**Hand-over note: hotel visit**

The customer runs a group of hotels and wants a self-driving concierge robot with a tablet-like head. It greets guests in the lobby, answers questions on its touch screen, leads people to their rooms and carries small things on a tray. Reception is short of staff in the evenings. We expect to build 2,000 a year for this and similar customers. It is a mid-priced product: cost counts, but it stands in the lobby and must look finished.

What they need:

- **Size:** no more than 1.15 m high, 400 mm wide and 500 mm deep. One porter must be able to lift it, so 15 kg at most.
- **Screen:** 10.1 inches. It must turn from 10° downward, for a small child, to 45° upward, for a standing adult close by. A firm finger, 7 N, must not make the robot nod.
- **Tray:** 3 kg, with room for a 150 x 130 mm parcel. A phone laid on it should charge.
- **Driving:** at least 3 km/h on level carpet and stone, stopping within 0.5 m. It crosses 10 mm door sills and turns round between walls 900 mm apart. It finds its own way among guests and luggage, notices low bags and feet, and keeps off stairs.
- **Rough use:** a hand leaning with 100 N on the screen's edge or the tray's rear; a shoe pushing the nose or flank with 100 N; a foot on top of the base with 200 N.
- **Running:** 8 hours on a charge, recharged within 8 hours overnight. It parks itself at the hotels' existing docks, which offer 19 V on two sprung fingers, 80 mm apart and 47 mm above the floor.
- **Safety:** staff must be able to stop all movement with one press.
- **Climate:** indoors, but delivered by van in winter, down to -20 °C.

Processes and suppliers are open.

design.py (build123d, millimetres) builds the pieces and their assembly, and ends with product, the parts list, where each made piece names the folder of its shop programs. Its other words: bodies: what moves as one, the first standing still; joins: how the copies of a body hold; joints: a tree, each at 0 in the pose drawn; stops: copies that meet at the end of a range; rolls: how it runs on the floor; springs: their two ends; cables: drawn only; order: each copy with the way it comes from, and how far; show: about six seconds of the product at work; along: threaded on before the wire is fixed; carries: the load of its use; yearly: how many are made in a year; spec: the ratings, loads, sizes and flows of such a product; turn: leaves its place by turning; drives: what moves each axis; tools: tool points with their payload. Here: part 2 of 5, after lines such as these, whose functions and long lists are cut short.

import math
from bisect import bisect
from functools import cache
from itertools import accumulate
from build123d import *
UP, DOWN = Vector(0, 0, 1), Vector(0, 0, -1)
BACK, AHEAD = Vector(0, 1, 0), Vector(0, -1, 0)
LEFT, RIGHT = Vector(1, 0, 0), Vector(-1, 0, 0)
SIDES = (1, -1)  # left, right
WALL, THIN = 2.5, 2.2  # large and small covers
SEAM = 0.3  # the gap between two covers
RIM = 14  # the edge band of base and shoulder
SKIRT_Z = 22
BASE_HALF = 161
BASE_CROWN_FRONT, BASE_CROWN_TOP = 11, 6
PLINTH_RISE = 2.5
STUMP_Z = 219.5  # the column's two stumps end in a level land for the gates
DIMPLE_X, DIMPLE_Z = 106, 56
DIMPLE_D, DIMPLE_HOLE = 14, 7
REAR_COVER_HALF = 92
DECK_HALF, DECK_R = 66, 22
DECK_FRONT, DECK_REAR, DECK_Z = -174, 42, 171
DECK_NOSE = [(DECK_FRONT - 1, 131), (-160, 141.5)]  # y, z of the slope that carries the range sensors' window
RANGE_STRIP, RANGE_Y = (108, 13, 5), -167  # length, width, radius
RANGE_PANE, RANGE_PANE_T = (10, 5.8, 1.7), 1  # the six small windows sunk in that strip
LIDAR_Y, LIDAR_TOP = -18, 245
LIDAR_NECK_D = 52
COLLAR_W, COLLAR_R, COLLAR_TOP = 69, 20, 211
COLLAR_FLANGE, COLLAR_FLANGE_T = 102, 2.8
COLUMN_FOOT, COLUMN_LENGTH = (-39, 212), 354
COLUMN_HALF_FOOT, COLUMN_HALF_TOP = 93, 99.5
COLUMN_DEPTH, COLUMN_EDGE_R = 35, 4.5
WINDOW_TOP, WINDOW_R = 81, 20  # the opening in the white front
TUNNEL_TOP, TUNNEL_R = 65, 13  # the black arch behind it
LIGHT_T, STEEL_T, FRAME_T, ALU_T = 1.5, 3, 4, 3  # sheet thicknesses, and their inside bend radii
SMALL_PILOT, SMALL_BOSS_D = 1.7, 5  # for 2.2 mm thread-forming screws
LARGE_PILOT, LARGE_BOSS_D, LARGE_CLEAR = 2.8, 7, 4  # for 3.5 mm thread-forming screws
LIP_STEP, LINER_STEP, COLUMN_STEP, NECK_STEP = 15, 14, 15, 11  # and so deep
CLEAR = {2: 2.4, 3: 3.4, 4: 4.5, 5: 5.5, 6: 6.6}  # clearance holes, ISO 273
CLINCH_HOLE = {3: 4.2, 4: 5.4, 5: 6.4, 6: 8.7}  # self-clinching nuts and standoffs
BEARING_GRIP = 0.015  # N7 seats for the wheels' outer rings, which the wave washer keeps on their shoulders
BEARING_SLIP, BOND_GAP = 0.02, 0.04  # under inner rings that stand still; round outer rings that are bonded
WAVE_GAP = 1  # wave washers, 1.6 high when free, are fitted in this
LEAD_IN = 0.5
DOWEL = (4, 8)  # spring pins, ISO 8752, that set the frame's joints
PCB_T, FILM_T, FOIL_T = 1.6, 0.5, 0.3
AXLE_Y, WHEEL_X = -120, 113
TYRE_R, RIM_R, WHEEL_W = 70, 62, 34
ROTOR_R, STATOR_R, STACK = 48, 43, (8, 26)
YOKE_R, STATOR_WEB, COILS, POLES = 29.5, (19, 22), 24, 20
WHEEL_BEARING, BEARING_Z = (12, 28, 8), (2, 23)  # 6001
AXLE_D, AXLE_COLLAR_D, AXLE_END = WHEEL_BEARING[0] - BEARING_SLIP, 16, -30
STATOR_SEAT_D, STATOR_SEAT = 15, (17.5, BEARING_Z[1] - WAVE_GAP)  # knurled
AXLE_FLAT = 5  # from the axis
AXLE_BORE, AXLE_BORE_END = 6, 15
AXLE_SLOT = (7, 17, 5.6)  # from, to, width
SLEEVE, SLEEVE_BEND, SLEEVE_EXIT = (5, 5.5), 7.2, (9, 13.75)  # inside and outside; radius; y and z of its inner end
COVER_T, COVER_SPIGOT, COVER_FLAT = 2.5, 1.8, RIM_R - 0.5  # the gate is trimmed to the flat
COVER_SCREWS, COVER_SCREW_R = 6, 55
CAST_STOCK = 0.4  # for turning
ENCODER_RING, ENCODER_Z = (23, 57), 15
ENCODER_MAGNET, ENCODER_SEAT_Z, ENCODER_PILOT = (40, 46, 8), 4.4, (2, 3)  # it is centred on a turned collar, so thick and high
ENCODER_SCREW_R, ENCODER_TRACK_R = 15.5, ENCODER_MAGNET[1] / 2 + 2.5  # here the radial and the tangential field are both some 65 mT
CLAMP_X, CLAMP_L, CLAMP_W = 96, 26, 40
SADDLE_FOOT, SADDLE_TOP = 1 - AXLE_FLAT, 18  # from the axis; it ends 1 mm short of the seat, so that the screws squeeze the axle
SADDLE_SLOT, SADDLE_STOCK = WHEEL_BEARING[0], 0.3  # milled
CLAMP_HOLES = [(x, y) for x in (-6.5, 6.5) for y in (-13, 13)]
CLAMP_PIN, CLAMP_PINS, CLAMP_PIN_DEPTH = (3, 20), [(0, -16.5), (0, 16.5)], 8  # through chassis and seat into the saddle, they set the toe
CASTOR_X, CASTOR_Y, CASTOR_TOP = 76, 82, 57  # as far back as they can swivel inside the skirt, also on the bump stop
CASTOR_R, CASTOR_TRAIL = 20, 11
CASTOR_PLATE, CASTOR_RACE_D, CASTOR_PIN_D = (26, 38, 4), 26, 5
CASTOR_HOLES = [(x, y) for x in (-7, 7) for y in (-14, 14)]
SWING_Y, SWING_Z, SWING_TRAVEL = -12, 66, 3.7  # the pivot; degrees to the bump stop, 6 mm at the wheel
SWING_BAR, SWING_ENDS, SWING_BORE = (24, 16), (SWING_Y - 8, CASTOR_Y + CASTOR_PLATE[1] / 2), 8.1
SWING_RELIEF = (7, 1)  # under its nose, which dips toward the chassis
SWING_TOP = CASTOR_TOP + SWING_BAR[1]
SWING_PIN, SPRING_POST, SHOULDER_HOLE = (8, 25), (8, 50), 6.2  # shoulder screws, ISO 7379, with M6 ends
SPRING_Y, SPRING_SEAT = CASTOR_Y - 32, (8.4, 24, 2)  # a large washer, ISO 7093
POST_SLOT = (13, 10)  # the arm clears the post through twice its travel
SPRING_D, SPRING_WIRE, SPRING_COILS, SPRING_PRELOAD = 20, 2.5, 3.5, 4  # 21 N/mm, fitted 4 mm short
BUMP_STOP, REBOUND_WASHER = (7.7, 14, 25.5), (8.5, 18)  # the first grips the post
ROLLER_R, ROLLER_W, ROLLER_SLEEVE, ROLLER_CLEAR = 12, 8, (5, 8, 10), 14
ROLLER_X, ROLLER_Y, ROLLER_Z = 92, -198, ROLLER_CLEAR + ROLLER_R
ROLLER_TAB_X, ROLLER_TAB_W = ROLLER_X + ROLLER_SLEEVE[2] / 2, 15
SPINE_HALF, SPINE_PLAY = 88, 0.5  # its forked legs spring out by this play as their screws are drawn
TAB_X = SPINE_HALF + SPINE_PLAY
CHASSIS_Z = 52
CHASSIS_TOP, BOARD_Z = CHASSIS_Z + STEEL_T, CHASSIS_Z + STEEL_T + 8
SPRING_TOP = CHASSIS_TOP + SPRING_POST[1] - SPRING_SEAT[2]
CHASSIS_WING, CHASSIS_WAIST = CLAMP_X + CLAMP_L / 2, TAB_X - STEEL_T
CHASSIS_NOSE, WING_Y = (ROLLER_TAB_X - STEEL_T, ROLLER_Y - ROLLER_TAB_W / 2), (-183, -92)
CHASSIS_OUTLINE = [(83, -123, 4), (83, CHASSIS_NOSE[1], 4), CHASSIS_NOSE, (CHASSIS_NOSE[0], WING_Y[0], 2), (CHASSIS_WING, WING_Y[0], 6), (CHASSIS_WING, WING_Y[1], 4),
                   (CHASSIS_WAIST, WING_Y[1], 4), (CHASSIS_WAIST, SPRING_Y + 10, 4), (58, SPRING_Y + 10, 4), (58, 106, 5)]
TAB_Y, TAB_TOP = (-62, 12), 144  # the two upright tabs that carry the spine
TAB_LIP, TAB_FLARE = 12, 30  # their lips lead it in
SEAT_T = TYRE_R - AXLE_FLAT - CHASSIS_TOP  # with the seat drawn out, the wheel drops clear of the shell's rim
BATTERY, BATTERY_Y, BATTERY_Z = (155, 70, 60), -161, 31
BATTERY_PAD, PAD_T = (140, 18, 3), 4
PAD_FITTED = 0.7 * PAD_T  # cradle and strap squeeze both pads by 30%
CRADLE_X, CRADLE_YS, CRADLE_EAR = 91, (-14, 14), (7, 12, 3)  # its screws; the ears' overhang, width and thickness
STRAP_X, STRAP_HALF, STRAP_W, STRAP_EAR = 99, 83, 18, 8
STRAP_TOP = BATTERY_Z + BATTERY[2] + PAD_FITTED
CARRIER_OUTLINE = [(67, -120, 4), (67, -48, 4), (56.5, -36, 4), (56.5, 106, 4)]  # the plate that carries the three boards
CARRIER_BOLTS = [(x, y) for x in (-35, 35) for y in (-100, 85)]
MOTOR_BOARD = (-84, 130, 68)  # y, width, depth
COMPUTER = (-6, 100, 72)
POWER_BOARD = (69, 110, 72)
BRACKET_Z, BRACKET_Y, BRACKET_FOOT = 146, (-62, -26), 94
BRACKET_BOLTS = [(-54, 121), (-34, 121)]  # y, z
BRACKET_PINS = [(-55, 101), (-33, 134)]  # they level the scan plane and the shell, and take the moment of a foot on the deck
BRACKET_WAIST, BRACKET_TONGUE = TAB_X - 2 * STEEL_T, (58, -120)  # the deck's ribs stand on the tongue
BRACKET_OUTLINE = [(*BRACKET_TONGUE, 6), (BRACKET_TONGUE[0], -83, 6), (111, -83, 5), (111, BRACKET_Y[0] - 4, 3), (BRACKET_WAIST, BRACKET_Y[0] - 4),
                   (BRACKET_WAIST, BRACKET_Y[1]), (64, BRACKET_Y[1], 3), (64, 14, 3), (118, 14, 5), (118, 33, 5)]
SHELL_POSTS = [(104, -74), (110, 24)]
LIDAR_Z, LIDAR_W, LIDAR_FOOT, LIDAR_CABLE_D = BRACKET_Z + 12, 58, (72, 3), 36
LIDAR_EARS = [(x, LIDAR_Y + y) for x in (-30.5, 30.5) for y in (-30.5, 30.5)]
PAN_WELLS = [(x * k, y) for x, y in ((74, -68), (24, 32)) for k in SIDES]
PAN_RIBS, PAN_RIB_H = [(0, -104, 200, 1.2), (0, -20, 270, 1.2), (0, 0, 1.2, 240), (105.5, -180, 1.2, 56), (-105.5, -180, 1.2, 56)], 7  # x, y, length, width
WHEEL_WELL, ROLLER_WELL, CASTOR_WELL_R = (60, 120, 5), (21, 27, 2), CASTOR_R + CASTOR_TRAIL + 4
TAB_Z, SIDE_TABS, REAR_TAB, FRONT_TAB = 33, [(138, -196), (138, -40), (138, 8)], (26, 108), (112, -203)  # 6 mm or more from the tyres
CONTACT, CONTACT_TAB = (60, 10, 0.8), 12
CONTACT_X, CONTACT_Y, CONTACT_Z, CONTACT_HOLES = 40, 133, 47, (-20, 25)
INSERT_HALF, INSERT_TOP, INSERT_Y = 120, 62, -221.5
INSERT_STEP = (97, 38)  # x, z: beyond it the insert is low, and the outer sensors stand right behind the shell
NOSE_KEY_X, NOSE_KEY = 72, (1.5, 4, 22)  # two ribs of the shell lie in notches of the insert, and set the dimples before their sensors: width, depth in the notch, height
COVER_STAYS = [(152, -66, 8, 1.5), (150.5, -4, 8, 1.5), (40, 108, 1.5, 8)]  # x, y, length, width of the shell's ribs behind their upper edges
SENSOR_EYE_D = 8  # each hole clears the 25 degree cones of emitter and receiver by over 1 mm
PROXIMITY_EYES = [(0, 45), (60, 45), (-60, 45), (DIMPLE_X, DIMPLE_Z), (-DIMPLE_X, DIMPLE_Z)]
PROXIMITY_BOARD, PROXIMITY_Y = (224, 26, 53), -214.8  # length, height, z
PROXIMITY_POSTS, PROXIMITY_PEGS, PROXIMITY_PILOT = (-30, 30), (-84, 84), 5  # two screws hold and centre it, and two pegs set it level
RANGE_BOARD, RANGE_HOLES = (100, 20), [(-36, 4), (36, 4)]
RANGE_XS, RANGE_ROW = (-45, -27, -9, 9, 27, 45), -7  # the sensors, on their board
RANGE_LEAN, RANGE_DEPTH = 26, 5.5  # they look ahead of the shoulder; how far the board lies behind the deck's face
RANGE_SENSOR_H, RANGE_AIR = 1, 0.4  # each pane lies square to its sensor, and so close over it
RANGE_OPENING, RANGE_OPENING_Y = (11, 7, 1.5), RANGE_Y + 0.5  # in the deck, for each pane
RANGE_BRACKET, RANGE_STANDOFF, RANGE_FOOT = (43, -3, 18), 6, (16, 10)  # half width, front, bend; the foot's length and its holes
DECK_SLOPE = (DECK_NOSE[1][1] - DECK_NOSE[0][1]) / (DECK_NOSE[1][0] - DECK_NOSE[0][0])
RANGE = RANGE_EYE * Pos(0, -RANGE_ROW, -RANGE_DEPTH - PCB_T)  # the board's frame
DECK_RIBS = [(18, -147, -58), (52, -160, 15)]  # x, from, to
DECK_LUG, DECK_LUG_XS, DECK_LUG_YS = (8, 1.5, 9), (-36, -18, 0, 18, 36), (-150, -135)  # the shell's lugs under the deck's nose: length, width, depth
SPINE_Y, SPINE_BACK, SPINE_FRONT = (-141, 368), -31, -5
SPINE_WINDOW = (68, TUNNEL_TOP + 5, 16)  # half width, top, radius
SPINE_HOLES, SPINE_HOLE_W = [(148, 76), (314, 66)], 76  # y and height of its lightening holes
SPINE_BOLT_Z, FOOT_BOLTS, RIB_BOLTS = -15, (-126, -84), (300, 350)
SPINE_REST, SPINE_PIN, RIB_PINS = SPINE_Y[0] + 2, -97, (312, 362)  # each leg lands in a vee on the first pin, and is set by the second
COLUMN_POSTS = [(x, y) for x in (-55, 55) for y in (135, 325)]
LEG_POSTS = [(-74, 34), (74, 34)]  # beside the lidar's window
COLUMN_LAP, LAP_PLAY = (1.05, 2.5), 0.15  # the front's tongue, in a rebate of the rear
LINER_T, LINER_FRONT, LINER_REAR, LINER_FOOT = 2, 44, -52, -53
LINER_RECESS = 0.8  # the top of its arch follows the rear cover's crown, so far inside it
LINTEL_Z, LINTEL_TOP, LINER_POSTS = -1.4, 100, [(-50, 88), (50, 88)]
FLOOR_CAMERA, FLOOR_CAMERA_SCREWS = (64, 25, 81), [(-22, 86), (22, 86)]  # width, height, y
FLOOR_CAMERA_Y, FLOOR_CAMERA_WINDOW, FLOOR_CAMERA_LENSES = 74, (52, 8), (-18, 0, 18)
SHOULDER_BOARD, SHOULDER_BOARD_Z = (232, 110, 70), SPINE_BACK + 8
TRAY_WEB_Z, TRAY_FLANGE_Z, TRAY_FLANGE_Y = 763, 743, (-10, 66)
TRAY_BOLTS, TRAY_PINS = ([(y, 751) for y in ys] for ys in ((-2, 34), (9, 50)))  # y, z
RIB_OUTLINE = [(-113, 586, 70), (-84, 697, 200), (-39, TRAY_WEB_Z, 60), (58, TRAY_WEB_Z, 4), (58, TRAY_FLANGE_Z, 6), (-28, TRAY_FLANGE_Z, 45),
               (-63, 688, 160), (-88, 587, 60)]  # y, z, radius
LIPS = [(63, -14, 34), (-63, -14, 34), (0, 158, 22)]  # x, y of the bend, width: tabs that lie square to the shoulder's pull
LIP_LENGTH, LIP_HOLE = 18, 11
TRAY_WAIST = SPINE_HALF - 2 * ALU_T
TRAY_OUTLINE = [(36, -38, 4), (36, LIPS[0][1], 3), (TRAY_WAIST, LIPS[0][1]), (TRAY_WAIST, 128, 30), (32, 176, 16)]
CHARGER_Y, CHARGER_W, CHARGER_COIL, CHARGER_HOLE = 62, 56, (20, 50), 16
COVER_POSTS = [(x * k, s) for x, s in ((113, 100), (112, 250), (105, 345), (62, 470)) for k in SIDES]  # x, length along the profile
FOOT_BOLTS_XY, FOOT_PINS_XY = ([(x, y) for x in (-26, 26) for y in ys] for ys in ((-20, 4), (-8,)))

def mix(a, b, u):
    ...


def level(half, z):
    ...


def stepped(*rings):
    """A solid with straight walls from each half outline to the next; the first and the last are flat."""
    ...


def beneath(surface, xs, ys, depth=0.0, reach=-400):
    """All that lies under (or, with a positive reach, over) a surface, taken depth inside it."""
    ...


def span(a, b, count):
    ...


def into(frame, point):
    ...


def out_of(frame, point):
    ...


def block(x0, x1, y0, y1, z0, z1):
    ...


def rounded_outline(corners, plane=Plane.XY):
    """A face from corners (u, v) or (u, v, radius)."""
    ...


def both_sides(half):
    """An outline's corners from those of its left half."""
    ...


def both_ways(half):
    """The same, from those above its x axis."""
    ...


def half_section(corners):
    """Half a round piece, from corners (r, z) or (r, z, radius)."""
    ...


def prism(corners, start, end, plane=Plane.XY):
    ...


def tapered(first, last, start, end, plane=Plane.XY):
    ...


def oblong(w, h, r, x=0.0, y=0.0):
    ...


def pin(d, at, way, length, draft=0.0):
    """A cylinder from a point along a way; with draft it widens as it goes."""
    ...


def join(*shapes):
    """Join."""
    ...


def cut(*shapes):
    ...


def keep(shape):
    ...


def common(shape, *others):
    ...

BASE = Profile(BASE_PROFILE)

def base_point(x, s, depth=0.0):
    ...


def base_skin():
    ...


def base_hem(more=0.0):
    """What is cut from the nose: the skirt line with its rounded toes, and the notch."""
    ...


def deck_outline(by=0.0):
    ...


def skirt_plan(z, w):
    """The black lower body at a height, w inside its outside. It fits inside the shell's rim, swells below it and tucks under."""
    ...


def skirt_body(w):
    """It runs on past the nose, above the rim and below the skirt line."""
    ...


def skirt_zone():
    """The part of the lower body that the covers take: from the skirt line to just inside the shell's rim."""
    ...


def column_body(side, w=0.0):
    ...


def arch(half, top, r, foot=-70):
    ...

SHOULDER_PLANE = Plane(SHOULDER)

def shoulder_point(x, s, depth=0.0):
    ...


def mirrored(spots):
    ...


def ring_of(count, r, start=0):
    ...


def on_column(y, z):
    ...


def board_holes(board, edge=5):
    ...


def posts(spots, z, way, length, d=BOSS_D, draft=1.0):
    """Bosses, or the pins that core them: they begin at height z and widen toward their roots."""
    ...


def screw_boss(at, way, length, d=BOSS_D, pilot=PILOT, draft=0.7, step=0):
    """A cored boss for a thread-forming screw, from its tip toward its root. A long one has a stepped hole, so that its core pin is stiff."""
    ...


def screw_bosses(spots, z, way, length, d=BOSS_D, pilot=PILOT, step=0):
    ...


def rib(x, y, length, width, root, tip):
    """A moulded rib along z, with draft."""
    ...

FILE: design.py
def cover_tab(at, way, length, closed=False):
    """A cover's tab, with a hole or a slot that is open toward the pan's boss that it is screwed to; way points to the cover's wall."""
    plane = Plane((*at, TAB_Z), x_dir=way, z_dir=UP)
    side_view = [(u, WALL / 2 + k * (WALL / 2 + u / 95)) for u, k in ((-6, -1), (length, -1), (length, 1), (-6, 1))]
    plan = both_ways([(length - 1, 7), (-5, 6.3, 1.5), *([] if closed else [(-5, 1.9), (1.7, 1.7, 1.6)])])
    tab = common(prism(plan, -1, WALL + 1, plane), plane.location * prism(side_view, -9, 9, Plane.XZ))
    return tab - pin(CLEAR[3], (*at, TAB_Z - 1), UP, 2 * WALL) if closed else tab


def bend(centre, start, end, t):
    """The section of a bend in sheet of thickness t, with an inside radius of t, about a centre from one direction to another."""
    arcs = [[Vector(centre) + way * r for way in (start, (start + end).normalized(), end)] for r in (t, 2 * t)]
    return Face(Wire([*(Edge.make_three_point_arc(*arc) for arc in arcs), *(Edge.make_line(arcs[0][k], arcs[1][k]) for k in (0, 2))]))


def flange(ys, root, tip, r):
    """The side view (y, z) of a folded flange, with two round corners at its free edge."""
    return rounded_outline([(ys[0], root), (ys[1], root), (ys[1], tip, r), (ys[0], tip, r)])


def drilled_hole(d, depth):
    return half_section([(0, 0), (d / 2, 0), (d / 2, depth), (0, depth + d * 0.3)])


def tapped_hole(d, core, thread, depth):
    """The section of a blind hole: the thread at its major diameter, and the drill's run-out under it."""
    return half_section([(0, 0), (d / 2, 0), (d / 2, thread), (core / 2, thread), (core / 2, depth), (0, depth + core * 0.3)])


def ring(inside, outside, z0, z1):
    with BuildPart() as part:
        with BuildSketch(Plane.XY.offset(z0)):
            Circle(outside / 2)
            Circle(inside / 2, mode=Mode.SUBTRACT)
        extrude(amount=z1 - z0)
    return part.part


def plate(length, width, r, t, holes=(), hole=3.2):
    with BuildPart() as part:
        with BuildSketch():
            RectangleRounded(length, width, r)
            if holes:
                with Locations(*holes):
                    Circle(hole / 2, mode=Mode.SUBTRACT)
        extrude(amount=t)
    return part.part


# ---------------------------------------------------------------- Base covers

def dimple(side):
    y, r = base_point(DIMPLE_X, BASE.s(z=DIMPLE_Z)).Y, DIMPLE_HOLE / 2
    funnel = half_section([(0, -4.5), (r - 0.1, -4.5), (r, -1.5), (DIMPLE_D / 2 + 3, 1.2), (0, 1.2)])
    return Pos(side * DIMPLE_X, y, DIMPLE_Z) * Rot(90, 0, 0) * Solid.revolve(funnel, 360, Axis.Z)


def over_deck():
    """The room in the shell's opening, above the deck's underside."""
    return prism(deck_outline(), 100, 300) - deck_profile(THIN)


def deck_lugs():
    """Ribs that hang from the plinth and reach in under the deck's nose."""
    (length, width, depth), along = DECK_LUG, span(BASE.s(y=DECK_FRONT - 10), BASE.s(y=-120), 9)
    roof = beneath(base_point, span(-DECK_HALF - 10, DECK_HALF + 10, 9), along, WALL / 2 - PLINTH_RISE, -40)
    spots = [*((x, DECK_FRONT, width, length) for x in DECK_LUG_XS), *mirrored([(DECK_HALF, y, length, width) for y in DECK_LUG_YS])]
    ribs = [rib(x, y, *size, z + 4, z - depth) for x, y, *size in spots for z in [base_point(x, BASE.s(y=y)).Z]]
    return [common(lug, roof) - over_deck() for lug in ribs]


def nose_key(side):
    """A rib inside the nose, which runs out upward into the leaning wall."""
    x, (width, depth, high) = side * NOSE_KEY_X, NOSE_KEY
    foot, back = INSERT_TOP - depth, INSERT_Y + THIN + BASE_CROWN_FRONT * (x / BASE_HALF) ** 2
    in_wall = [(base_point(x, BASE.s(z=z), WALL / 2).Y, z) for z in (foot + high, foot)]
    side_view = prism([(back - 0.4, foot), (back, foot + high), *in_wall], x - width, x + width, Plane.YZ)
    return common(side_view, rib(x, back, width, 20, foot + high + 1, foot - 1))


def make_base_shell():
    foot = BRACKET_Z + STEEL_T
    with BuildPart() as part:
        join(base_skin())
        for x, y in mirrored(SHELL_POSTS):  # it stands on the lidar bracket
            join(screw_boss((x, y, foot), UP, base_point(x, BASE.s(y=y), 0.9).Z - foot))
        for x, y, length, width in mirrored(COVER_STAYS):
            root = base_point(x, BASE.s(y=y)).Z - WALL / 2
            join(rib(x, y, length, width, root, root - RIM - 1))
        cut(base_hem(), block(-100, 100, -50, 20, STUMP_Z, 230))
        cut(prism(deck_outline(), 100, 300))
        join(*deck_lugs(), *(nose_key(k) for k in SIDES))
        cut(*(dimple(k) for k in SIDES))
    return part.part


def make_side_cover_left():
    tabs = [cover_tab(at, LEFT, 40, closed=True) for at in SIDE_TABS]
    with BuildPart() as part:
        join(common(skirt_body(0), block(REAR_COVER_HALF + SEAM, 220, -260, 200, 0, 200)))
        keep(skirt_zone())
        cut(skirt_body(THIN).cut(*tabs))
    return part.part


def make_side_cover_right():
    with BuildPart() as part:
        join(make_side_cover_left().mirror(Plane.YZ))
    return part.part


def contact_pad(w=0.0):
    """The flat face on the rear cover that the charging contacts lie on."""
    wide, high = 2 * CONTACT_X + CONTACT[0] + 8 - 2 * w, CONTACT[1] + 8 - 2 * w
    return tapered(oblong(wide + 6, high + 3, 6 - w, 0, CONTACT_Z), oblong(wide, high, 4 - w, 0, CONTACT_Z), -112, w - CONTACT_Y, Plane.XZ)


def contact_spots():
    return mirrored([(CONTACT_X + x, CONTACT_Z) for x in CONTACT_HOLES])


def make_rear_cover():
    slot_x = CONTACT_X - CONTACT[0] / 2 + CONTACT[2] / 2 + 0.7
    tabs = [cover_tab(at, BACK, 40) for at in mirrored([REAR_TAB])]
    with BuildPart() as part:
        join(common(skirt_body(0), block(-REAR_COVER_HALF, REAR_COVER_HALF, 60, 200, 0, 200)), contact_pad())
        keep(block(-100, 100, 0, 200, SKIRT_Z, 150))
        cut(skirt_body(THIN).cut(*tabs).fuse(contact_pad(THIN)))
        join(*(pin(SMALL_BOSS_D, (x, CONTACT_Y - 7, z), BACK, 6, 1) for x, z in contact_spots()))
        with BuildSketch(Plane.XZ.offset(-CONTACT_Y - 1)):
            with Locations(*contact_spots()):
                Circle(SMALL_PILOT / 2)
            with Locations(*mirrored([(slot_x, CONTACT_Z)])):  # for the contacts' solder tabs
                RectangleRounded(3.4, CONTACT[1] + 1, 0.5)
        extrude(amount=9, mode=Mode.SUBTRACT, clean=False)
    return part.part


def make_charging_contact():
    length, width, t = CONTACT
    root = 2 * t - length / 2
    with BuildPart() as part:
        with BuildSketch():
            add(rounded_outline(both_ways([(root, width / 2), (length / 2, width / 2, 2)])))
            with Locations(*((x, 0) for x in CONTACT_HOLES)):
                Circle(CLEAR[2] / 2, mode=Mode.SUBTRACT)
        extrude(amount=t)
        extrude(bend((root, -width / 2, -t), UP, RIGHT, t), amount=width, dir=BACK)
        with BuildSketch(Plane.YZ.offset(-length / 2)):  # solder tab
            add(flange((-width / 2, width / 2), -t, -CONTACT_TAB, 2))
        extrude(amount=t)
    return part.part


def insert_arc(back, half, z0, z1):
    """All behind the front insert's arc, taken so far back from its face."""
    at = lambda x: Vector(x, INSERT_Y + back + BASE_CROWN_FRONT * (x / BASE_HALF) ** 2, z0)
    rest = Wire.make_polygon([at(half), (half, 200, z0), (-half, 200, z0), at(-half)], close=False)
    return Solid.extrude(Face(Wire([Edge.make_three_point_arc(at(-half), at(0), at(half)), *rest.edges()])), (0, 0, z1 - z0))


def make_front_insert():
    tabs = [cover_tab(at, AHEAD, 25) for at in mirrored([FRONT_TAB])]
    seat = lambda x: (x, PROXIMITY_Y, PROXIMITY_BOARD[2])
    bosses = [pin(SMALL_BOSS_D, seat(x), AHEAD, 15, 1) for x in PROXIMITY_POSTS + PROXIMITY_PEGS]
    (x, z), half, floor = INSERT_STEP, NOSE_KEY[0] / 2 + SEAM, INSERT_TOP - NOSE_KEY[1]
    notch = [(half, floor), (half, INSERT_TOP - 2), (half + 3, INSERT_TOP + 1)]  # with a lead-in
    with BuildPart() as part:
        add(insert_arc(0, INSERT_HALF, SKIRT_Z, INSERT_TOP))
        cut(insert_arc(THIN, INSERT_HALF + 5, 0, 100).cut(*tabs, *bosses))
        join(*(pin(CLEAR[2] - 0.1, seat(x), BACK, PCB_T + 1, -1) for x in PROXIMITY_PEGS))
        cut(*(pin(SMALL_PILOT, seat(x), AHEAD, PROXIMITY_PILOT, -0.5) for x in PROXIMITY_POSTS))
        with BuildSketch(Plane.XZ.offset(-INSERT_Y)):
            with Locations(*PROXIMITY_EYES[:3]):
                Circle(SENSOR_EYE_D / 2)
            with Locations(*mirrored([(x + 20, z + 20)])):
                RectangleRounded(40, 40, 2)
            with Locations(*mirrored([(NOSE_KEY_X, 0)])):
                add(rounded_outline(both_sides(notch)))
        extrude(amount=12, both=True, mode=Mode.SUBTRACT, clean=False)
    return part.part


def pan_bosses():
    return mirrored([*SIDE_TABS, REAR_TAB, FRONT_TAB])


def pan_wells(w):
    """The cones that carry the pan under the chassis, w inside their outside."""
    return posts(PAN_WELLS, CHASSIS_Z - w, DOWN, CHASSIS_Z - SKIRT_Z - (1 if not w else w - 2), 15 - 2 * w, 3)


def make_floor_pan():
    floor, plan = SKIRT_Z + WALL, skirt_plan(SKIRT_Z, THIN + SEAM)
    with BuildPart() as part:
        join(stepped(plan, level(plan, floor)))
        keep(insert_arc(THIN + SEAM, 200, 0, 100))
        with BuildSketch():  # openings for wheels, rollers and castors
            with Locations(*mirrored([(WHEEL_X - 5 + WHEEL_WELL[0] / 2, AXLE_Y)])):
                RectangleRounded(*WHEEL_WELL)
            with Locations(*mirrored([(ROLLER_X + STEEL_T / 2, ROLLER_Y)])):
                RectangleRounded(*ROLLER_WELL)
            for k in SIDES:
                with Locations((k * CASTOR_X, CASTOR_Y)):
                    SlotCenterPoint((k * 5, 8), (0, 0), 2 * CASTOR_WELL_R)
        extrude(amount=CHASSIS_Z, mode=Mode.SUBTRACT, clean=False)
        join(*pan_wells(0), *screw_bosses(pan_bosses(), TAB_Z, DOWN, TAB_Z - floor + 0.5))
        join(*(rib(*size, floor - 0.5, floor + PAN_RIB_H) for size in PAN_RIBS))
        cut(*pan_wells(THIN), *posts(PAN_WELLS, 0, UP, 60, CLEAR[4], 0))
    return part.part


def deck_profile(w):
    """All under the deck's top, taken w inside it."""
    (y0, z0), (y1, z1) = DECK_NOSE
    drop = w * math.hypot(1, DECK_SLOPE)
    nose, knee, flat = Vector(0, y0 - 30, z0 - 30 * DECK_SLOPE - drop), Vector(0, y1 + w / 2, z1 + w / 2 * DECK_SLOPE - drop), Vector(0, -56, DECK_Z - w)
    curve = Edge.make_bezier(knee, (0, -128 + w * 0.3, 157 - w), (0, -85, DECK_Z - w), flat)
    rest = Wire.make_polygon([flat, (0, 120, DECK_Z - w), (0, 120, 60), (0, nose.Y, 60), nose, knee], close=False)
    return Solid.extrude(Pos(-150, 0, 0) * Face(Wire([curve, *rest.edges()])), (300, 0, 0))


def deck_wells(w):
    return posts(LIDAR_EARS, LIDAR_Z + LIDAR_FOOT[1] + w, UP, DECK_Z - LIDAR_Z - 4 + w, 10.4 - 2 * w, 1)


def range_foot():
    """The upper face of the range bracket's level foot, in the frame of its board."""
    way = into(RANGE, RANGE.position + UP)
    return Plane(Vector(0, RANGE_BRACKET[2], -RANGE_STANDOFF - LIGHT_T) + way * 2 * LIGHT_T, x_dir=LEFT, z_dir=way)


def range_spots():
    return [out_of(RANGE, range_foot().from_local_coords((x, RANGE_FOOT[1], 0))) for x, _ in RANGE_HOLES]


def make_range_bracket():
    t, (half, front, back), foot = LIGHT_T, RANGE_BRACKET, range_foot()
    with BuildPart() as part:
        with BuildSketch(Plane.XY.offset(-RANGE_STANDOFF)):
            add(flange((-half, half), back, front, 3))
            with Locations(*RANGE_HOLES):
                Circle(CLINCH_HOLE[3] / 2, mode=Mode.SUBTRACT)
        extrude(amount=t)
        extrude(bend((-half, back, -RANGE_STANDOFF - t), UP, foot.z_dir, t), amount=2 * half, dir=LEFT)
        with BuildSketch(foot):
            add(flange((-half, half), 0, RANGE_FOOT[0], 3))
            with Locations(*((x, RANGE_FOOT[1]) for x, _ in RANGE_HOLES)):
                Circle(CLEAR[3] / 2, mode=Mode.SUBTRACT)
        extrude(amount=-t)
    return part.part


def make_deck():
    a, inner = DECK_HALF - SEAM, DECK_HALF - SEAM - 3.1  # it steps in where the liner's legs stand beside it
    under_ribs = common(deck_profile(8), block(-a, a, DECK_FRONT, DECK_REAR, 100, BRACKET_Z + STEEL_T))  # they stand on the lidar bracket
    ribs = [tapered(oblong(1, y1 - y0, 0, x, (y0 + y1) / 2), oblong(1.8, y1 - y0 + 1, 0, x, (y0 + y1) / 2), 130, DECK_Z) - under_ribs
            for x, y0, y1 in mirrored(DECK_RIBS)]
    bosses = [screw_boss(p, UP, 20) for p in range_spots()]
    with BuildPart() as part:
        with BuildSketch(Plane.XY.offset(100)):
            add(rounded_outline(both_sides([(a, DECK_FRONT + SEAM, DECK_R - SEAM), (a, -77), (inner, -77), (inner, DECK_REAR - SEAM, 13 - SEAM)])))
        extrude(amount=100)
        keep(deck_profile(0))
        cut(deck_profile(THIN).cut(*ribs, *deck_wells(0), *bosses))
        with BuildSketch(Plane.XY.offset(100)):
            with Locations((0, LIDAR_Y)):
                RectangleRounded(LIDAR_W + 1, LIDAR_W + 1, 18.5)
            with Locations(*LIDAR_EARS):
                Circle(CLEAR[3] / 2)
            with Locations(*((x, RANGE_OPENING_Y) for x in RANGE_XS)):
                RectangleRounded(*RANGE_OPENING)
        extrude(amount=100, mode=Mode.SUBTRACT, clean=False)
        cut(*deck_wells(1.8))
    return part.part


def range_slope():
    """The deck's face, in the range window's frame, whose z is the sensors' line of sight."""
    return Plane.XY.rotated((math.degrees(math.atan(DECK_SLOPE)) - RANGE_LEAN, 0, 0))


def range_cups(w):
    """The cups that carry the panes down to their sensors, w inside their outside."""
    (wide, high, r), floor = RANGE_PANE, RANGE_SENSOR_H + RANGE_AIR - RANGE_DEPTH + w
    size = lambda x, by: oblong(wide - 2 * by, high - 2 * by, r - by, x)
    return [tapered(size(x, w + 0.15), size(x, w), floor, RANGE_PANE_T / 2 + 1.5 * w) for x in RANGE_XS]


def make_range_window():
    with BuildPart() as part:
        with BuildSketch(range_slope()):
            RectangleRounded(*RANGE_STRIP)
        extrude(amount=RANGE_PANE_T, dir=UP)
        add(range_cups(0))
        cut(*range_cups(RANGE_PANE_T))
    return part.part


def collar_body(w):
    """The collar's tower, w inside its outside; z = 0 is the deck."""
    side, r = COLLAR_W - 2 * w, COLLAR_R - w
    tower = tapered(oblong(side, side, r), oblong(side - 2, side - 2, r - 1), -bool(w), COLLAR_TOP - DECK_Z - w)
    return tower.fillet(2 - 0.6 * w, tower.edges().group_by(Axis.Z)[-1])


def make_lidar_collar():
    r, t = COLLAR_FLANGE / 2, COLLAR_FLANGE_T
    with BuildPart() as part:
        revolve(half_section([(0, 0), (r, 0), (r - 0.2, t, 1.8), (0, t)]), axis=Axis.Z)
        add(collar_body(0))
        fillet(part.faces().filter_by(Plane.XY).sort_by(Axis.Z)[1].inner_wires()[0].edges(), 1)
        cut(collar_body(THIN))
        Hole(LIDAR_NECK_D / 2 + 0.5)
    return part.part


# ---------------------------------------------------------------- Chassis

def clamp_spots():
    return [(k * CLAMP_X + x, AXLE_Y + y) for k in SIDES for x, y in CLAMP_HOLES]


def cradle_spots():
    return mirrored([(CRADLE_X, BATTERY_Y + y) for y in CRADLE_YS])


def clamp_pin_spots():
    return [(k * CLAMP_X + x, AXLE_Y + y) for k in SIDES for x, y in CLAMP_PINS]


def standoff_spots():
    return [p for board in (MOTOR_BOARD, COMPUTER, POWER_BOARD) for p in board_holes(board)]

def make_chassis():
    t, (y0, y1), (nose_x, nose_y) = STEEL_T, TAB_Y, CHASSIS_NOSE
    knee, flare = Vector(TAB_X + 2 * t, 0, TAB_TOP), RIGHT.rotate(Axis.Y, TAB_FLARE)
    with BuildPart() as part:
        extrude(bend((CHASSIS_WAIST, y0, CHASSIS_TOP + t), DOWN, LEFT, t), amount=y1 - y0, dir=BACK)
        with BuildSketch(Plane.YZ.offset(TAB_X)):
            add(flange(TAB_Y, CHASSIS_TOP + t, TAB_TOP, 0))
            with Locations(*BRACKET_BOLTS):
                Circle(CLEAR[4] / 2, mode=Mode.SUBTRACT)
            with Locations(*(on_column(y, SPINE_BOLT_Z) for y in FOOT_BOLTS)):
                Circle(CLEAR[6] / 2, mode=Mode.SUBTRACT)
            with Locations(*BRACKET_PINS, *(on_column(y, SPINE_BOLT_Z) for y in (SPINE_REST, SPINE_PIN))):
                Circle(DOWEL[0] / 2, mode=Mode.SUBTRACT)
            with Locations((SWING_Y, SWING_Z)):
                Circle(SHOULDER_HOLE / 2, mode=Mode.SUBTRACT)
        extrude(amount=t)
        extrude(bend(knee + BACK * y0, RIGHT, flare, t), amount=y1 - y0, dir=BACK)
        with BuildSketch(Plane(knee + flare * 2 * t, x_dir=BACK, z_dir=-flare)):  # lip
            add(flange(TAB_Y, 0, TAB_LIP, 4))
        extrude(amount=t)
        extrude(bend((nose_x, nose_y, CHASSIS_Z - t), UP, LEFT, t), amount=ROLLER_TAB_W, dir=BACK)
        with BuildSketch(Plane.YZ.offset(ROLLER_TAB_X)):  # the roller's tab
            add(flange((nose_y, nose_y + ROLLER_TAB_W), CHASSIS_Z - t, ROLLER_Z - ROLLER_TAB_W / 2, 6))
            with Locations((ROLLER_Y, ROLLER_Z)):
                Circle(CLINCH_HOLE[5] / 2, mode=Mode.SUBTRACT)
        extrude(amount=t)
        mirror(about=Plane.YZ)
        with BuildSketch(Plane.XY.offset(CHASSIS_Z)):
            add(rounded_outline(both_sides(CHASSIS_OUTLINE)))
            with Locations(*clamp_spots()):
                Circle(CLEAR[5] / 2, mode=Mode.SUBTRACT)
            with Locations(*clamp_pin_spots()):
                Circle(CLAMP_PIN[0] / 2, mode=Mode.SUBTRACT)
            with Locations(*PAN_WELLS, *cradle_spots(), *mirrored([(STRAP_X, BATTERY_Y)])):
                Circle(CLINCH_HOLE[4] / 2, mode=Mode.SUBTRACT)
            with Locations(*CARRIER_BOLTS):
                Circle(CLEAR[4] / 2, mode=Mode.SUBTRACT)
            with Locations(*mirrored([(CASTOR_X, SPRING_Y)])):
                Circle(SHOULDER_HOLE / 2, mode=Mode.SUBTRACT)
        extrude(amount=t)
    return part.part


def make_board_carrier():
    """It is lowered onto the open chassis, and screwed from below."""
    with BuildPart() as part:
        with BuildSketch():
            add(rounded_outline(both_sides(CARRIER_OUTLINE)))
            with Locations(*standoff_spots()):
                Circle(CLINCH_HOLE[3] / 2, mode=Mode.SUBTRACT)
            with Locations(*CARRIER_BOLTS):
                Circle(CLINCH_HOLE[4] / 2, mode=Mode.SUBTRACT)
            with Locations(*PAN_WELLS[2:]):  # it drops over the floor pan's rear nuts
                Circle(5, mode=Mode.SUBTRACT)
        extrude(amount=LIGHT_T)
    return part.part


def make_lidar_bracket():
    t, (y0, y1) = STEEL_T, BRACKET_Y
    with BuildPart() as part:
        extrude(bend((BRACKET_WAIST, y0, BRACKET_Z - t), UP, LEFT, t), amount=y1 - y0, dir=BACK)
        with BuildSketch(Plane.YZ.offset(TAB_X - t)):
            add(flange(BRACKET_Y, BRACKET_Z - t, BRACKET_FOOT, 4))
            with Locations(*BRACKET_BOLTS):
                Circle(CLINCH_HOLE[4] / 2, mode=Mode.SUBTRACT)
            with Locations(*BRACKET_PINS):
                Circle(DOWEL[0] / 2, mode=Mode.SUBTRACT)
        extrude(amount=t)
        mirror(about=Plane.YZ)
        with BuildSketch(Plane.XY.offset(BRACKET_Z)):
            add(rounded_outline(both_sides(BRACKET_OUTLINE)))
            with Locations(*mirrored(SHELL_POSTS)):
                Circle(CLEAR[3] / 2, mode=Mode.SUBTRACT)
            with Locations(*LIDAR_EARS):
                Circle(CLINCH_HOLE[3] / 2, mode=Mode.SUBTRACT)
            with Locations((0, LIDAR_Y)):
                Circle(LIDAR_CABLE_D / 2, mode=Mode.SUBTRACT)
        extrude(amount=t)
    return part.part


def cradle_body(w):
    """The battery's tub, w inside its outside; its origin lies under the pack's middle, on the floor."""
    a, b = (size + 2 * (THIN + 0.5 - w) for size in BATTERY[:2])
    tub = tapered(oblong(a, b, 5 - w), oblong(a + 1.2, b + 1.2, 5.6 - w), BATTERY_Z - PAD_FITTED - THIN + w, CHASSIS_Z + bool(w))
    return tub.fillet(3.4 - w, tub.edges().group_by(Axis.Z)[0])


def make_battery_cradle():
    """It hangs under the chassis by four ears, and comes down with the pack."""
    overhang, wide, t = CRADLE_EAR
    with BuildPart() as part:
        add(cradle_body(0))
        with BuildSketch(Plane.XY.offset(CHASSIS_Z - t)), Locations(*((0, y) for y in CRADLE_YS)):
            RectangleRounded(2 * (CRADLE_X + overhang), wide, 2)
            with Locations(*mirrored([(CRADLE_X, 0)])):
                Circle(CLEAR[4] / 2, mode=Mode.SUBTRACT)
        extrude(amount=t)
        cut(cradle_body(THIN))
    return part.part


def make_battery_pad():
    return plate(*BATTERY_PAD, PAD_T)


def make_battery_strap():
    t, x, half, foot = LIGHT_T, STRAP_HALF, STRAP_W / 2, CHASSIS_TOP
    with BuildPart() as part:
        with BuildSketch(Plane.XY.offset(foot)):
            add(rounded_outline(both_ways([(x + 2 * t, half), (STRAP_X + STRAP_EAR, half, 4)])))
            with Locations((STRAP_X, 0)):
                Circle(CLEAR[4] / 2, mode=Mode.SUBTRACT)
        extrude(amount=t)
        extrude(bend((x + 2 * t, -half, foot + 2 * t), RIGHT, DOWN, t), amount=STRAP_W, dir=BACK)
        with BuildSketch(Plane.YZ.offset(x)):
            add(flange((-half, half), foot + 2 * t, STRAP_TOP - t, 0))
        extrude(amount=t)
        extrude(bend((x - t, -half, STRAP_TOP - t), UP, LEFT, t), amount=STRAP_W, dir=BACK)
        mirror(about=Plane.YZ)
        with BuildSketch(Plane.XY.offset(STRAP_TOP)):
            Rectangle(2 * (x - t), STRAP_W)
        extrude(amount=t)
    return part.part


# ---------------------------------------------------------------- Wheel motors, castors and suspension

def make_axle():
    r, collar, seat, c = AXLE_D / 2, AXLE_COLLAR_D / 2, STATOR_SEAT_D / 2, LEAD_IN
    inner, (step, outer), end = BEARING_Z[0] + WHEEL_BEARING[2], STATOR_SEAT, BEARING_Z[1] + WHEEL_BEARING[2]
    bore, (slot_from, slot_to, slot_w) = AXLE_BORE / 2, AXLE_SLOT
    with BuildPart() as part:
        with BuildSketch(Plane.XZ):
            Polygon((bore, AXLE_END), (r - c, AXLE_END), (r, AXLE_END + c), (r, inner), (collar, inner), (collar, step),
                    (seat, step), (seat, outer - c), (seat - c, outer), (r, outer), (r, end - c), (r - c, end), (0, end),
                    (0, AXLE_BORE_END + bore * math.tan(math.radians(20))), (bore, AXLE_BORE_END), align=None)
        revolve(axis=Axis.Z)
        with Locations((0, AXLE_FLAT, AXLE_END)):  # this flat lies on the seat, and takes the motor's reaction
            Box(AXLE_D, r, CLAMP_L, align=(Align.CENTER, Align.MIN, Align.MIN), mode=Mode.SUBTRACT)
        with BuildSketch(Plane.XZ):  # the leads leave the bore here
            with Locations((0, (slot_from + slot_to) / 2)):
                SlotOverall(slot_to - slot_from, slot_w, rotation=90)
        extrude(amount=-AXLE_COLLAR_D, mode=Mode.SUBTRACT)
    return part.part


def make_axle_sleeve():
    (y, z), start = SLEEVE_EXIT, AXLE_END - 2
    with BuildPart() as part:
        with BuildLine(Plane.YZ) as way:
            FilletPolyline((0, start), (0, z), (y, z), radius=SLEEVE_BEND)
        with BuildSketch(Plane.XY.offset(start)):
            Circle(SLEEVE[1] / 2)
            Circle(SLEEVE[0] / 2, mode=Mode.SUBTRACT)
        sweep(path=way.wire())
    return part.part


def hub_section(cast):
    """Bearing boss, magnet drum and tyre rim. As cast, the two bores have stock and draft."""
    seat, mouth, floor = (WHEEL_BEARING[1] - BEARING_GRIP) / 2, BEARING_Z[1], BEARING_Z[1] + WHEEL_BEARING[2]
    web, face, c = WHEEL_W - COVER_T, COVER_T - CAST_STOCK * cast, LEAD_IN
    if cast:
        bore, drum = [(seat - 2, floor - 0.3), (seat - 0.8, floor - 0.3), (seat - 0.4, mouth)], [(ROTOR_R - 0.3, face)]
    else:
        bore, drum = [(seat - 2, floor), (seat, floor), (seat, mouth + c), (seat + c, mouth)], [(ROTOR_R, STACK[1]), (ROTOR_R, face + c), (ROTOR_R + c, face)]
    return half_section([
        (0, floor + 1), (seat - 2.2, floor + 1), *bore, (seat + 2.7, mouth), (seat + 3.2, web, 1.5),
        (ROTOR_R - 1.2, web, 1.5), (ROTOR_R - 1, STACK[1]), *drum, (ROTOR_R + 2, face), (ROTOR_R + 2.6, web, 1.5),
        (RIM_R - 3.1, web, 1.5), (RIM_R - 2.2, face), (RIM_R, face), (RIM_R - 0.5, WHEEL_W, 2), (0, WHEEL_W)])


def make_wheel_hub(cast=False):
    root = WHEEL_W - 1.5
    with BuildPart() as part:
        revolve(hub_section(cast), axis=Axis.Z)
        with PolarLocations(COVER_SCREW_R, COVER_SCREWS):  # a boss and a web for each of the cover's screws
            add(pin(5.6, (0, 0, COVER_T), UP, root - COVER_T, 0.7))
            add(tapered(oblong(11.4, 1.6, 0), oblong(11.4, 2.6, 0), COVER_T + 3, root))
        for x, y in ring_of(COVER_SCREWS, COVER_SCREW_R) * (not cast):
            revolve(Pos(x, y, COVER_T) * tapped_hole(3, 2.5, 7, 9), axis=Axis((x, y, 0), UP), mode=Mode.SUBTRACT)
    return part.part


def make_hub_cover(cast=False):
    seat, floor, top = (WHEEL_BEARING[1] - BEARING_GRIP) / 2, BEARING_Z[0], BEARING_Z[0] + WHEEL_BEARING[2]
    t, c, spigot, gap, relief = COVER_T, LEAD_IN, ROTOR_R - 0.02, WHEEL_BEARING[0] / 2 + 0.5, floor - 0.5
    boss, step, lip = (ENCODER_MAGNET[0] - BOND_GAP) / 2, ENCODER_SEAT_Z + 0.3 * cast, COVER_T + COVER_SPIGOT
    inside, crest = boss - ENCODER_PILOT[0], ENCODER_SEAT_Z + ENCODER_PILOT[1]
    groove = [(seat + 2, top), (seat + 2.3, ENCODER_SEAT_Z, 0.6), (inside - 0.2, ENCODER_SEAT_Z, 0.6), (inside, crest)]
    if cast:
        bore, pilot = [(seat - 2, floor + 0.3), (seat - 0.8, floor + 0.3), (seat - 0.4, top)], [(spigot + 0.3, lip), (spigot + 0.5, t)]
        magnet_seat = [(boss + 0.3, crest), (boss + 0.5, step, 0.6)]
    else:
        bore, pilot = [(seat - 2.1, floor), (seat, floor), (seat, top - c), (seat + c, top)], [(spigot - c, lip), (spigot, lip - c), (spigot, t)]
        magnet_seat = [(boss - c, crest), (boss, crest - c), (boss, step)]
    with BuildPart() as part:
        revolve(half_section([(gap, 0), (gap, relief), (seat - 2.2, relief), *bore, *groove, *magnet_seat, (boss + 2.5, step), (boss + 2.6, t, 0.8),
                              (spigot - 2.6, t, 0.8), (spigot - 2.3, lip), *pilot, (RIM_R - 0.2, t), (RIM_R - 0.2, 0)]), axis=Axis.Z)
        split(bisect_by=Plane.XZ.offset(-COVER_FLAT))
        with PolarLocations(COVER_SCREW_R, COVER_SCREWS):
            Hole(CLEAR[3] / 2)
    return part.part


def make_tyre():
    with BuildPart() as part:
        revolve(half_section([(RIM_R + 0.07, 0), (TYRE_R - 1, 0, 4), (TYRE_R + 0.05, WHEEL_W / 2, 28), (TYRE_R - 1, WHEEL_W, 4), (RIM_R - 0.47, WHEEL_W)]), axis=Axis.Z)
    return part.part


def make_stator():
    (z0, z1), (w0, w1), r, hub = STACK, STATOR_WEB, STATOR_SEAT_D / 2, STATOR_SEAT[0]
    with BuildPart() as part:
        with BuildSketch(Plane.XZ):
            Polygon((r, hub), (r + 2.5, hub), (r + 3.5, w0), (YOKE_R, w0), (YOKE_R, z0), (STATOR_R, z0), (STATOR_R, z1), (YOKE_R, z1), (YOKE_R, w1), (r, w1), align=None)
        revolve(axis=Axis.Z)
        with Locations((0, 0, (z0 + z1) / 2)), PolarLocations(YOKE_R + 7, COILS):
            Box(9, 6.5, z1 - z0 + 7)
        with Locations(*mirrored([(ENCODER_SCREW_R, 0, ENCODER_Z + 2.5)])):  # posts for the encoder board
            Cylinder(2.5, 5)
            Cylinder(1, 5, mode=Mode.SUBTRACT)
    return part.part


def make_magnet_ring():
    return ring(2 * STATOR_R + 1, 2 * ROTOR_R - 0.06, *STACK)


def make_encoder_magnet():
    return ring(*ENCODER_MAGNET[:2], ENCODER_SEAT_Z, ENCODER_SEAT_Z + ENCODER_MAGNET[2])


def wave_washer(size):
    return ring(*size, 0, WAVE_GAP)


def bearing_ring(size, outer):
    bore, outside, wide = size
    race = bore + 0.32 * (outside - bore)
    return ring(race + 0.5, outside, 0, wide) if outer else ring(bore, race, 0, wide)


def saddle_section(stock=0.0):
    """The slot's crown bears on the axle; its mouth has a lead-in."""
    r, crown, half = SADDLE_SLOT / 2 - stock, AXLE_D / 2 - stock, CLAMP_W / 2
    return rounded_outline(both_sides([(r, crown, r), (r, SADDLE_FOOT + 1), (r + 1, SADDLE_FOOT), (half, SADDLE_FOOT, 1), (half, SADDLE_TOP, 4)]), Plane.YZ)


def make_axle_saddle():
    with BuildPart() as part:
        extrude(saddle_section(), amount=CLAMP_L / 2, both=True)
        for x, y in CLAMP_HOLES:
            revolve(Pos(x, y, SADDLE_FOOT) * tapped_hole(5, 4.2, 13, 16), axis=Axis((x, y, 0), UP), mode=Mode.SUBTRACT)
        for x, y in CLAMP_PINS:
            revolve(Pos(x, y, SADDLE_FOOT) * drilled_hole(CLAMP_PIN[0], CLAMP_PIN_DEPTH), axis=Axis((x, y, 0), UP), mode=Mode.SUBTRACT)
    return part.part


def make_axle_seat():
    with BuildPart() as part:
        with BuildSketch():
            Rectangle(CLAMP_L, CLAMP_W)
        extrude(amount=SEAT_T)
        with Locations(*CLAMP_HOLES):
            Hole(CLEAR[5] / 2)
        with Locations(*CLAMP_PINS):
            Hole(CLAMP_PIN[0] / 2)
    return part.part


def make_castor_plate():
    wide, long, t = CASTOR_PLATE
    with BuildPart() as part:
        with BuildSketch(Plane.XY.offset(CASTOR_TOP - t)):
            RectangleRounded(wide, long, 4)
            with Locations(*CASTOR_HOLES):
                Circle(2, mode=Mode.SUBTRACT)
        extrude(amount=t)
        with Locations((0, 0, CASTOR_TOP - t)):  # ball race and king pin
            Cylinder(CASTOR_RACE_D / 2, 3, align=(Align.CENTER, Align.CENTER, Align.MAX))
            Cylinder(4, 6, align=(Align.CENTER, Align.CENTER, Align.MAX))
    return part.part


def make_castor_fork():
    top = CASTOR_TOP - CASTOR_PLATE[2] - 3.05
    with BuildPart() as part:
        with BuildSketch(Plane.YZ.offset(8.5)):
            add(rounded_outline([(-7, top), (CASTOR_TRAIL - 8, CASTOR_R - 6, 5), (CASTOR_TRAIL + 8, CASTOR_R - 6, 5), (8, top)]))
        extrude(amount=1.5)
        mirror(about=Plane.YZ)
        add(ring(8.1, CASTOR_RACE_D, top - 2.5, top))
        with Locations((0, CASTOR_TRAIL, CASTOR_R)):
            Cylinder(CASTOR_PIN_D / 2, 22, rotation=(0, 90, 0))
    return part.part


def make_castor_wheel():
    with BuildPart() as part:
        revolve(half_section(both_ways([(CASTOR_PIN_D / 2 + 0.05, 8.3), (6, 8.3), (6, 5), (14, 5), (14, 7.5), (CASTOR_R, 7.5, 4)])), axis=Axis.Z)
    return part.part


def make_castor_arm():
    """Of acetal, it turns on its pin without a bush."""
    y0, y1 = SWING_ENDS
    with BuildPart() as part:
        with BuildSketch(Plane.XY.offset(CASTOR_TOP)), Locations((0, y0)):
            Rectangle(SWING_BAR[0], y1 - y0, align=(Align.CENTER, Align.MIN))
        extrude(amount=SWING_BAR[1])
        with Locations((0, y0, CASTOR_TOP)):
            Box(SWING_BAR[0], *SWING_RELIEF, align=(Align.CENTER, Align.MIN, Align.MIN), mode=Mode.SUBTRACT)
        with Locations(Plane.YZ * Pos(SWING_Y, SWING_Z)):
            Hole(SWING_BORE / 2)
        with BuildSketch(Plane.XY.offset(SWING_TOP)), Locations((0, SPRING_Y)):
            SlotOverall(*POST_SLOT, rotation=90)
        extrude(amount=-SWING_BAR[1], mode=Mode.SUBTRACT)
        with Locations(*((x, CASTOR_Y + y, SWING_TOP) for x, y in CASTOR_HOLES)):
            Hole(CLEAR[4] / 2)
    return part.part


def make_castor_spring():
    return ring(SPRING_D - 2 * SPRING_WIRE, SPRING_D, 0, SPRING_TOP - SWING_TOP)


def make_bump_stop():
    return ring(*BUMP_STOP[:2], SPRING_TOP - BUMP_STOP[2], SPRING_TOP)


def make_rebound_washer():
    return ring(*REBOUND_WASHER, CHASSIS_TOP, CASTOR_TOP)


def make_roller_sleeve():
    bore, outside, length = ROLLER_SLEEVE
    return ring(bore, outside, -length / 2, length / 2)


def make_nose_roller():
    with BuildPart() as part:
        revolve(half_section(both_ways([(ROLLER_SLEEVE[1] / 2 + 0.05, ROLLER_SLEEVE[2] / 2 - 0.2), (6, ROLLER_SLEEVE[2] / 2 - 0.2), (6, ROLLER_W / 2), (ROLLER_R, ROLLER_W / 2, 2.5)])), axis=Axis.Z)
    return part.part


# ---------------------------------------------------------------- Column

def make_spine():
    t, (y0, y1), (half, top, r) = ALU_T, SPINE_Y, SPINE_WINDOW
    x, root, rest = SPINE_HALF - 2 * t, SPINE_BACK + 2 * t, DOWEL[0] / 2
    vee = [(SPINE_REST + 2 * rest, SPINE_BOLT_Z, rest), *((SPINE_REST + 2 * rest - 8, SPINE_BOLT_Z + k * 8 * math.tan(math.radians(30))) for k in SIDES)]
    with BuildPart() as part:
        extrude(bend((x, y0, root), DOWN, LEFT, t), amount=y1 - y0, dir=BACK)
        with BuildSketch(Plane.YZ.offset(SPINE_HALF - t)):
            add(flange(SPINE_Y, root, SPINE_FRONT, 4))
            with Locations(*((y, SPINE_BOLT_Z) for y in FOOT_BOLTS)):
                Circle(CLINCH_HOLE[6] / 2, mode=Mode.SUBTRACT)
            with Locations(*((y, SPINE_BOLT_Z) for y in RIB_BOLTS)):
                Circle(CLINCH_HOLE[5] / 2, mode=Mode.SUBTRACT)
            with Locations(*((y, SPINE_BOLT_Z) for y in (SPINE_PIN, *RIB_PINS))):
                Circle(DOWEL[0] / 2, mode=Mode.SUBTRACT)
            add(rounded_outline(vee), mode=Mode.SUBTRACT)
        extrude(amount=t)
        mirror(about=Plane.YZ)
        with BuildSketch(Plane.XY.offset(SPINE_BACK)):  # the web forks round the lidar
            add(rounded_outline(both_sides([(half, top, r), (half, y0, 2), (x, y0), (x, y1)])))
            with Locations(*COLUMN_POSTS):
                Circle(LARGE_CLEAR / 2, mode=Mode.SUBTRACT)
            with Locations(*LINER_POSTS, *LEG_POSTS, *FLOOR_CAMERA_SCREWS):
                Circle(CLEAR[3] / 2, mode=Mode.SUBTRACT)
            with Locations(*board_holes(SHOULDER_BOARD)):
                Circle(CLINCH_HOLE[3] / 2, mode=Mode.SUBTRACT)
            for y, high in SPINE_HOLES:
                with Locations((0, y)):
                    RectangleRounded(SPINE_HOLE_W, high, 12, mode=Mode.SUBTRACT)
        extrude(amount=t)
    return part.part


def column_lap(side, play=0.0):
    """The tongue along one side of the seam, or with play the rebate that takes it."""
    (thick, deep), seam = COLUMN_LAP, -COLUMN_DEPTH / 2

    def section(y):
        wall = mix(COLUMN_HALF_FOOT, COLUMN_HALF_TOP, y / COLUMN_LENGTH) - WALL
        inner, outer, tip = wall - 0.04 - 5 * play, wall + thick + play, seam - deep - play
        return Wire.make_polygon([(side * x, y, z) for x, z in ((inner, seam + 1), (outer, seam + 1), (outer - 0.05, tip), (inner + 0.05, tip))])
    return Solid.make_loft([section(y) for y in ((-1, COLUMN_LENGTH + 1) if play else (2, COLUMN_LENGTH - 2))], ruled=True)


def make_column_front():
    web = SPINE_BACK + ALU_T
    with BuildPart() as part:
        join(column_body(1))
        cut(column_body(1, WALL))
        join(*screw_bosses(COLUMN_POSTS, web, UP, 0.7 - web, LARGE_BOSS_D, LARGE_PILOT, COLUMN_STEP))
        join(*screw_bosses(LEG_POSTS, web, UP, 0.7 - web, step=LINER_STEP), *(column_lap(k) for k in SIDES))
        extrude(rounded_outline(arch(DECK_HALF, WINDOW_TOP, WINDOW_R)), amount=60, both=True, mode=Mode.SUBTRACT, clean=False)
    return part.part


def column_wells(w):
    return posts(COLUMN_POSTS + LEG_POSTS, SPINE_BACK - w, DOWN, 15, 12 - 2 * w, 1.5)


def make_column_rear():
    opening = rounded_outline(arch(DECK_HALF, TUNNEL_TOP + LINER_T + SEAM, TUNNEL_R + LINER_T))
    with BuildPart() as part:
        join(column_body(-1))
        cut(column_body(-1, WALL).cut(*column_wells(0)))
        cut(*column_wells(2), *posts(COLUMN_POSTS, -20, DOWN, 20, LARGE_CLEAR, 0), *posts(LEG_POSTS, -20, DOWN, 20, CLEAR[3], 0))
        cut(*(column_lap(k, LAP_PLAY) for k in SIDES))
        extrude(opening, amount=60, both=True, mode=Mode.SUBTRACT, clean=False)
    return part.part


def tunnel(w):
    """The liner's arch, w inside its outside; it opens toward the front by half a degree."""
    taper = lambda z: 0.009 * (LINER_FRONT - z)
    size = lambda z: (DECK_HALF - 0.2 - w - taper(z), TUNNEL_TOP + LINER_T - w + 0.009 * z, TUNNEL_R + LINER_T - w, LINER_FOOT + 1.2 * taper(z) - 60 * bool(w))
    ends = (LINER_REAR - 60, LINER_FRONT + 60)
    return tapered(*(arch(*size(z)) for z in ends), *ends)


def leg_edge(side):
    """The front (1) or rear (-1) edge of the column's leg and of the flare under it, as (y, z) in the column's frame."""
    if side > 0:
        return [(-37.4, LINER_FRONT), (-37, 16, 28), (-3, 1, 30), (130, 1)]
    return [(-52.5, LINER_REAR), (-39, -40, 22), (-12, -37.6), (130, -37.6)]


def make_window_liner():
    side_view = rounded_outline([(LINER_FOOT - 5, LINER_FRONT), *leg_edge(1), *leg_edge(-1)[::-1], (LINER_FOOT - 5, LINER_REAR)], Plane.YZ)
    web, lintel = SPINE_BACK + ALU_T, LINTEL_Z - LINER_T
    with BuildPart() as part:
        add(tunnel(0))
        keep(extrude(side_view, amount=SPINE_HALF, both=True, mode=Mode.PRIVATE).fuse(column_body(-1, LINER_RECESS)))
        with BuildSketch(Plane.XY.offset(lintel)):  # the lintel, with the floor camera's window
            add(rounded_outline(both_sides([(DECK_HALF + 2, TUNNEL_TOP - 17, 1), (DECK_HALF + 2, LINTEL_TOP, 5)])))
            with Locations((0, FLOOR_CAMERA_Y)):
                RectangleRounded(*FLOOR_CAMERA_WINDOW, 3.5, mode=Mode.SUBTRACT)
        extrude(amount=LINER_T)
        add(screw_bosses(LINER_POSTS, web, UP, lintel - web + 0.5, step=LINER_STEP))
        cut(tunnel(LINER_T))
    return part.part


def make_floor_camera():
    (wide, high, y), back, front, face = FLOOR_CAMERA, SPINE_BACK + ALU_T, LINTEL_Z - LINER_T - SEAM, LINTEL_Z - 0.5
    with BuildPart() as part:
        with BuildSketch(Plane.XY.offset(back)), Locations((0, y)):
            RectangleRounded(wide, high, 3)
        extrude(amount=front - back)
        with BuildSketch(Plane.XY.offset(front)), Locations((0, FLOOR_CAMERA_Y)):
            RectangleRounded(FLOOR_CAMERA_WINDOW[0] - 1, FLOOR_CAMERA_WINDOW[1] - 1, 3)
        extrude(amount=face - front)
        with Locations(*((x, FLOOR_CAMERA_Y, face) for x in FLOOR_CAMERA_LENSES)):
            Hole(2.5, 0.7)
        with Locations(*((x, y, back) for x, y in FLOOR_CAMERA_SCREWS)):
            Hole(1.5, 7)
    return part.part


# ---------------------------------------------------------------- Shoulder and tray

def make_shoulder_rib():
    start = RIB_BOLTS[0] - 14
    with BuildPart() as part:
        with BuildSketch():
            add(rounded_outline([(*on_column(start, SPINE_FRONT - 1), 4), *RIB_OUTLINE, (*on_column(start, SPINE_BACK + 2), 4)]))
        extrude(amount=ALU_T)
        with Locations(*TRAY_BOLTS, *(on_column(y, SPINE_BOLT_Z) for y in RIB_BOLTS)):
            Hole(CLEAR[5] / 2)
        with Locations(*TRAY_PINS, *(on_column(y, SPINE_BOLT_Z) for y in RIB_PINS)):
            Hole(DOWEL[0] / 2)
    return part.part


def lip_plane(x, y):
    """The upper face of a tab of the tray bracket that is bent down and forward by 45 degrees; its y runs up the slope."""
    return Plane(Vector(x, y, TRAY_WEB_Z - ALU_T) + SHOULDER_PLANE.z_dir * 2 * ALU_T, x_dir=LEFT, z_dir=SHOULDER_PLANE.z_dir)


def lip_spots():
    return [lip_plane(x, y).from_local_coords((0, -LIP_HOLE, 0)) for x, y, _ in LIPS]


def make_tray_bracket():
    t, root, (y0, y1), (_, tab_y, tab_w) = ALU_T, TRAY_WEB_Z - ALU_T, TRAY_FLANGE_Y, LIPS[2]
    with BuildPart() as part:
        extrude(bend((TRAY_WAIST, y0, root), UP, LEFT, t), amount=y1 - y0, dir=BACK)
        with BuildSketch(Plane.YZ.offset(SPINE_HALF - t)):
            add(flange(TRAY_FLANGE_Y, root, TRAY_FLANGE_Z, 3))
            with Locations(*TRAY_BOLTS):
                Circle(CLINCH_HOLE[5] / 2, mode=Mode.SUBTRACT)
            with Locations(*TRAY_PINS):
                Circle(DOWEL[0] / 2, mode=Mode.SUBTRACT)
        extrude(amount=t)
        mirror(about=Plane.YZ)
        with BuildSketch(Plane.XY.offset(TRAY_WEB_Z)):
            add(rounded_outline(both_sides(TRAY_OUTLINE)))
            with Locations((0, tab_y)):  # the rear lip is folded out of this window
                Rectangle(tab_w + 8, 32, align=(Align.CENTER, Align.MAX), mode=Mode.SUBTRACT)
            with Locations(*FOOT_BOLTS_XY):
                Circle(CLINCH_HOLE[4] / 2, mode=Mode.SUBTRACT)
            with Locations(*FOOT_PINS_XY):
                Circle(DOWEL[0] / 2, mode=Mode.SUBTRACT)
            with Locations((0, CHARGER_Y)):
                Circle(CHARGER_HOLE / 2, mode=Mode.SUBTRACT)
        extrude(amount=t)
        for x, y, wide in LIPS:
            extrude(bend((x - wide / 2, y, root), UP, SHOULDER_PLANE.z_dir, t), amount=wide, dir=LEFT)
            with BuildSketch(lip_plane(x, y)):
                add(flange((-wide / 2, wide / 2), 0, -LIP_LENGTH, 4))
                with Locations((0, -LIP_HOLE)):
                    Circle(CLEAR[3] / 2, mode=Mode.SUBTRACT)
            extrude(amount=-t)
    return part.part


def cover_spots():
    """Where the under cover's wells meet the shell's bosses."""
    return [shoulder_point(x, s) + DOWN * 15 for x, s in COVER_POSTS]
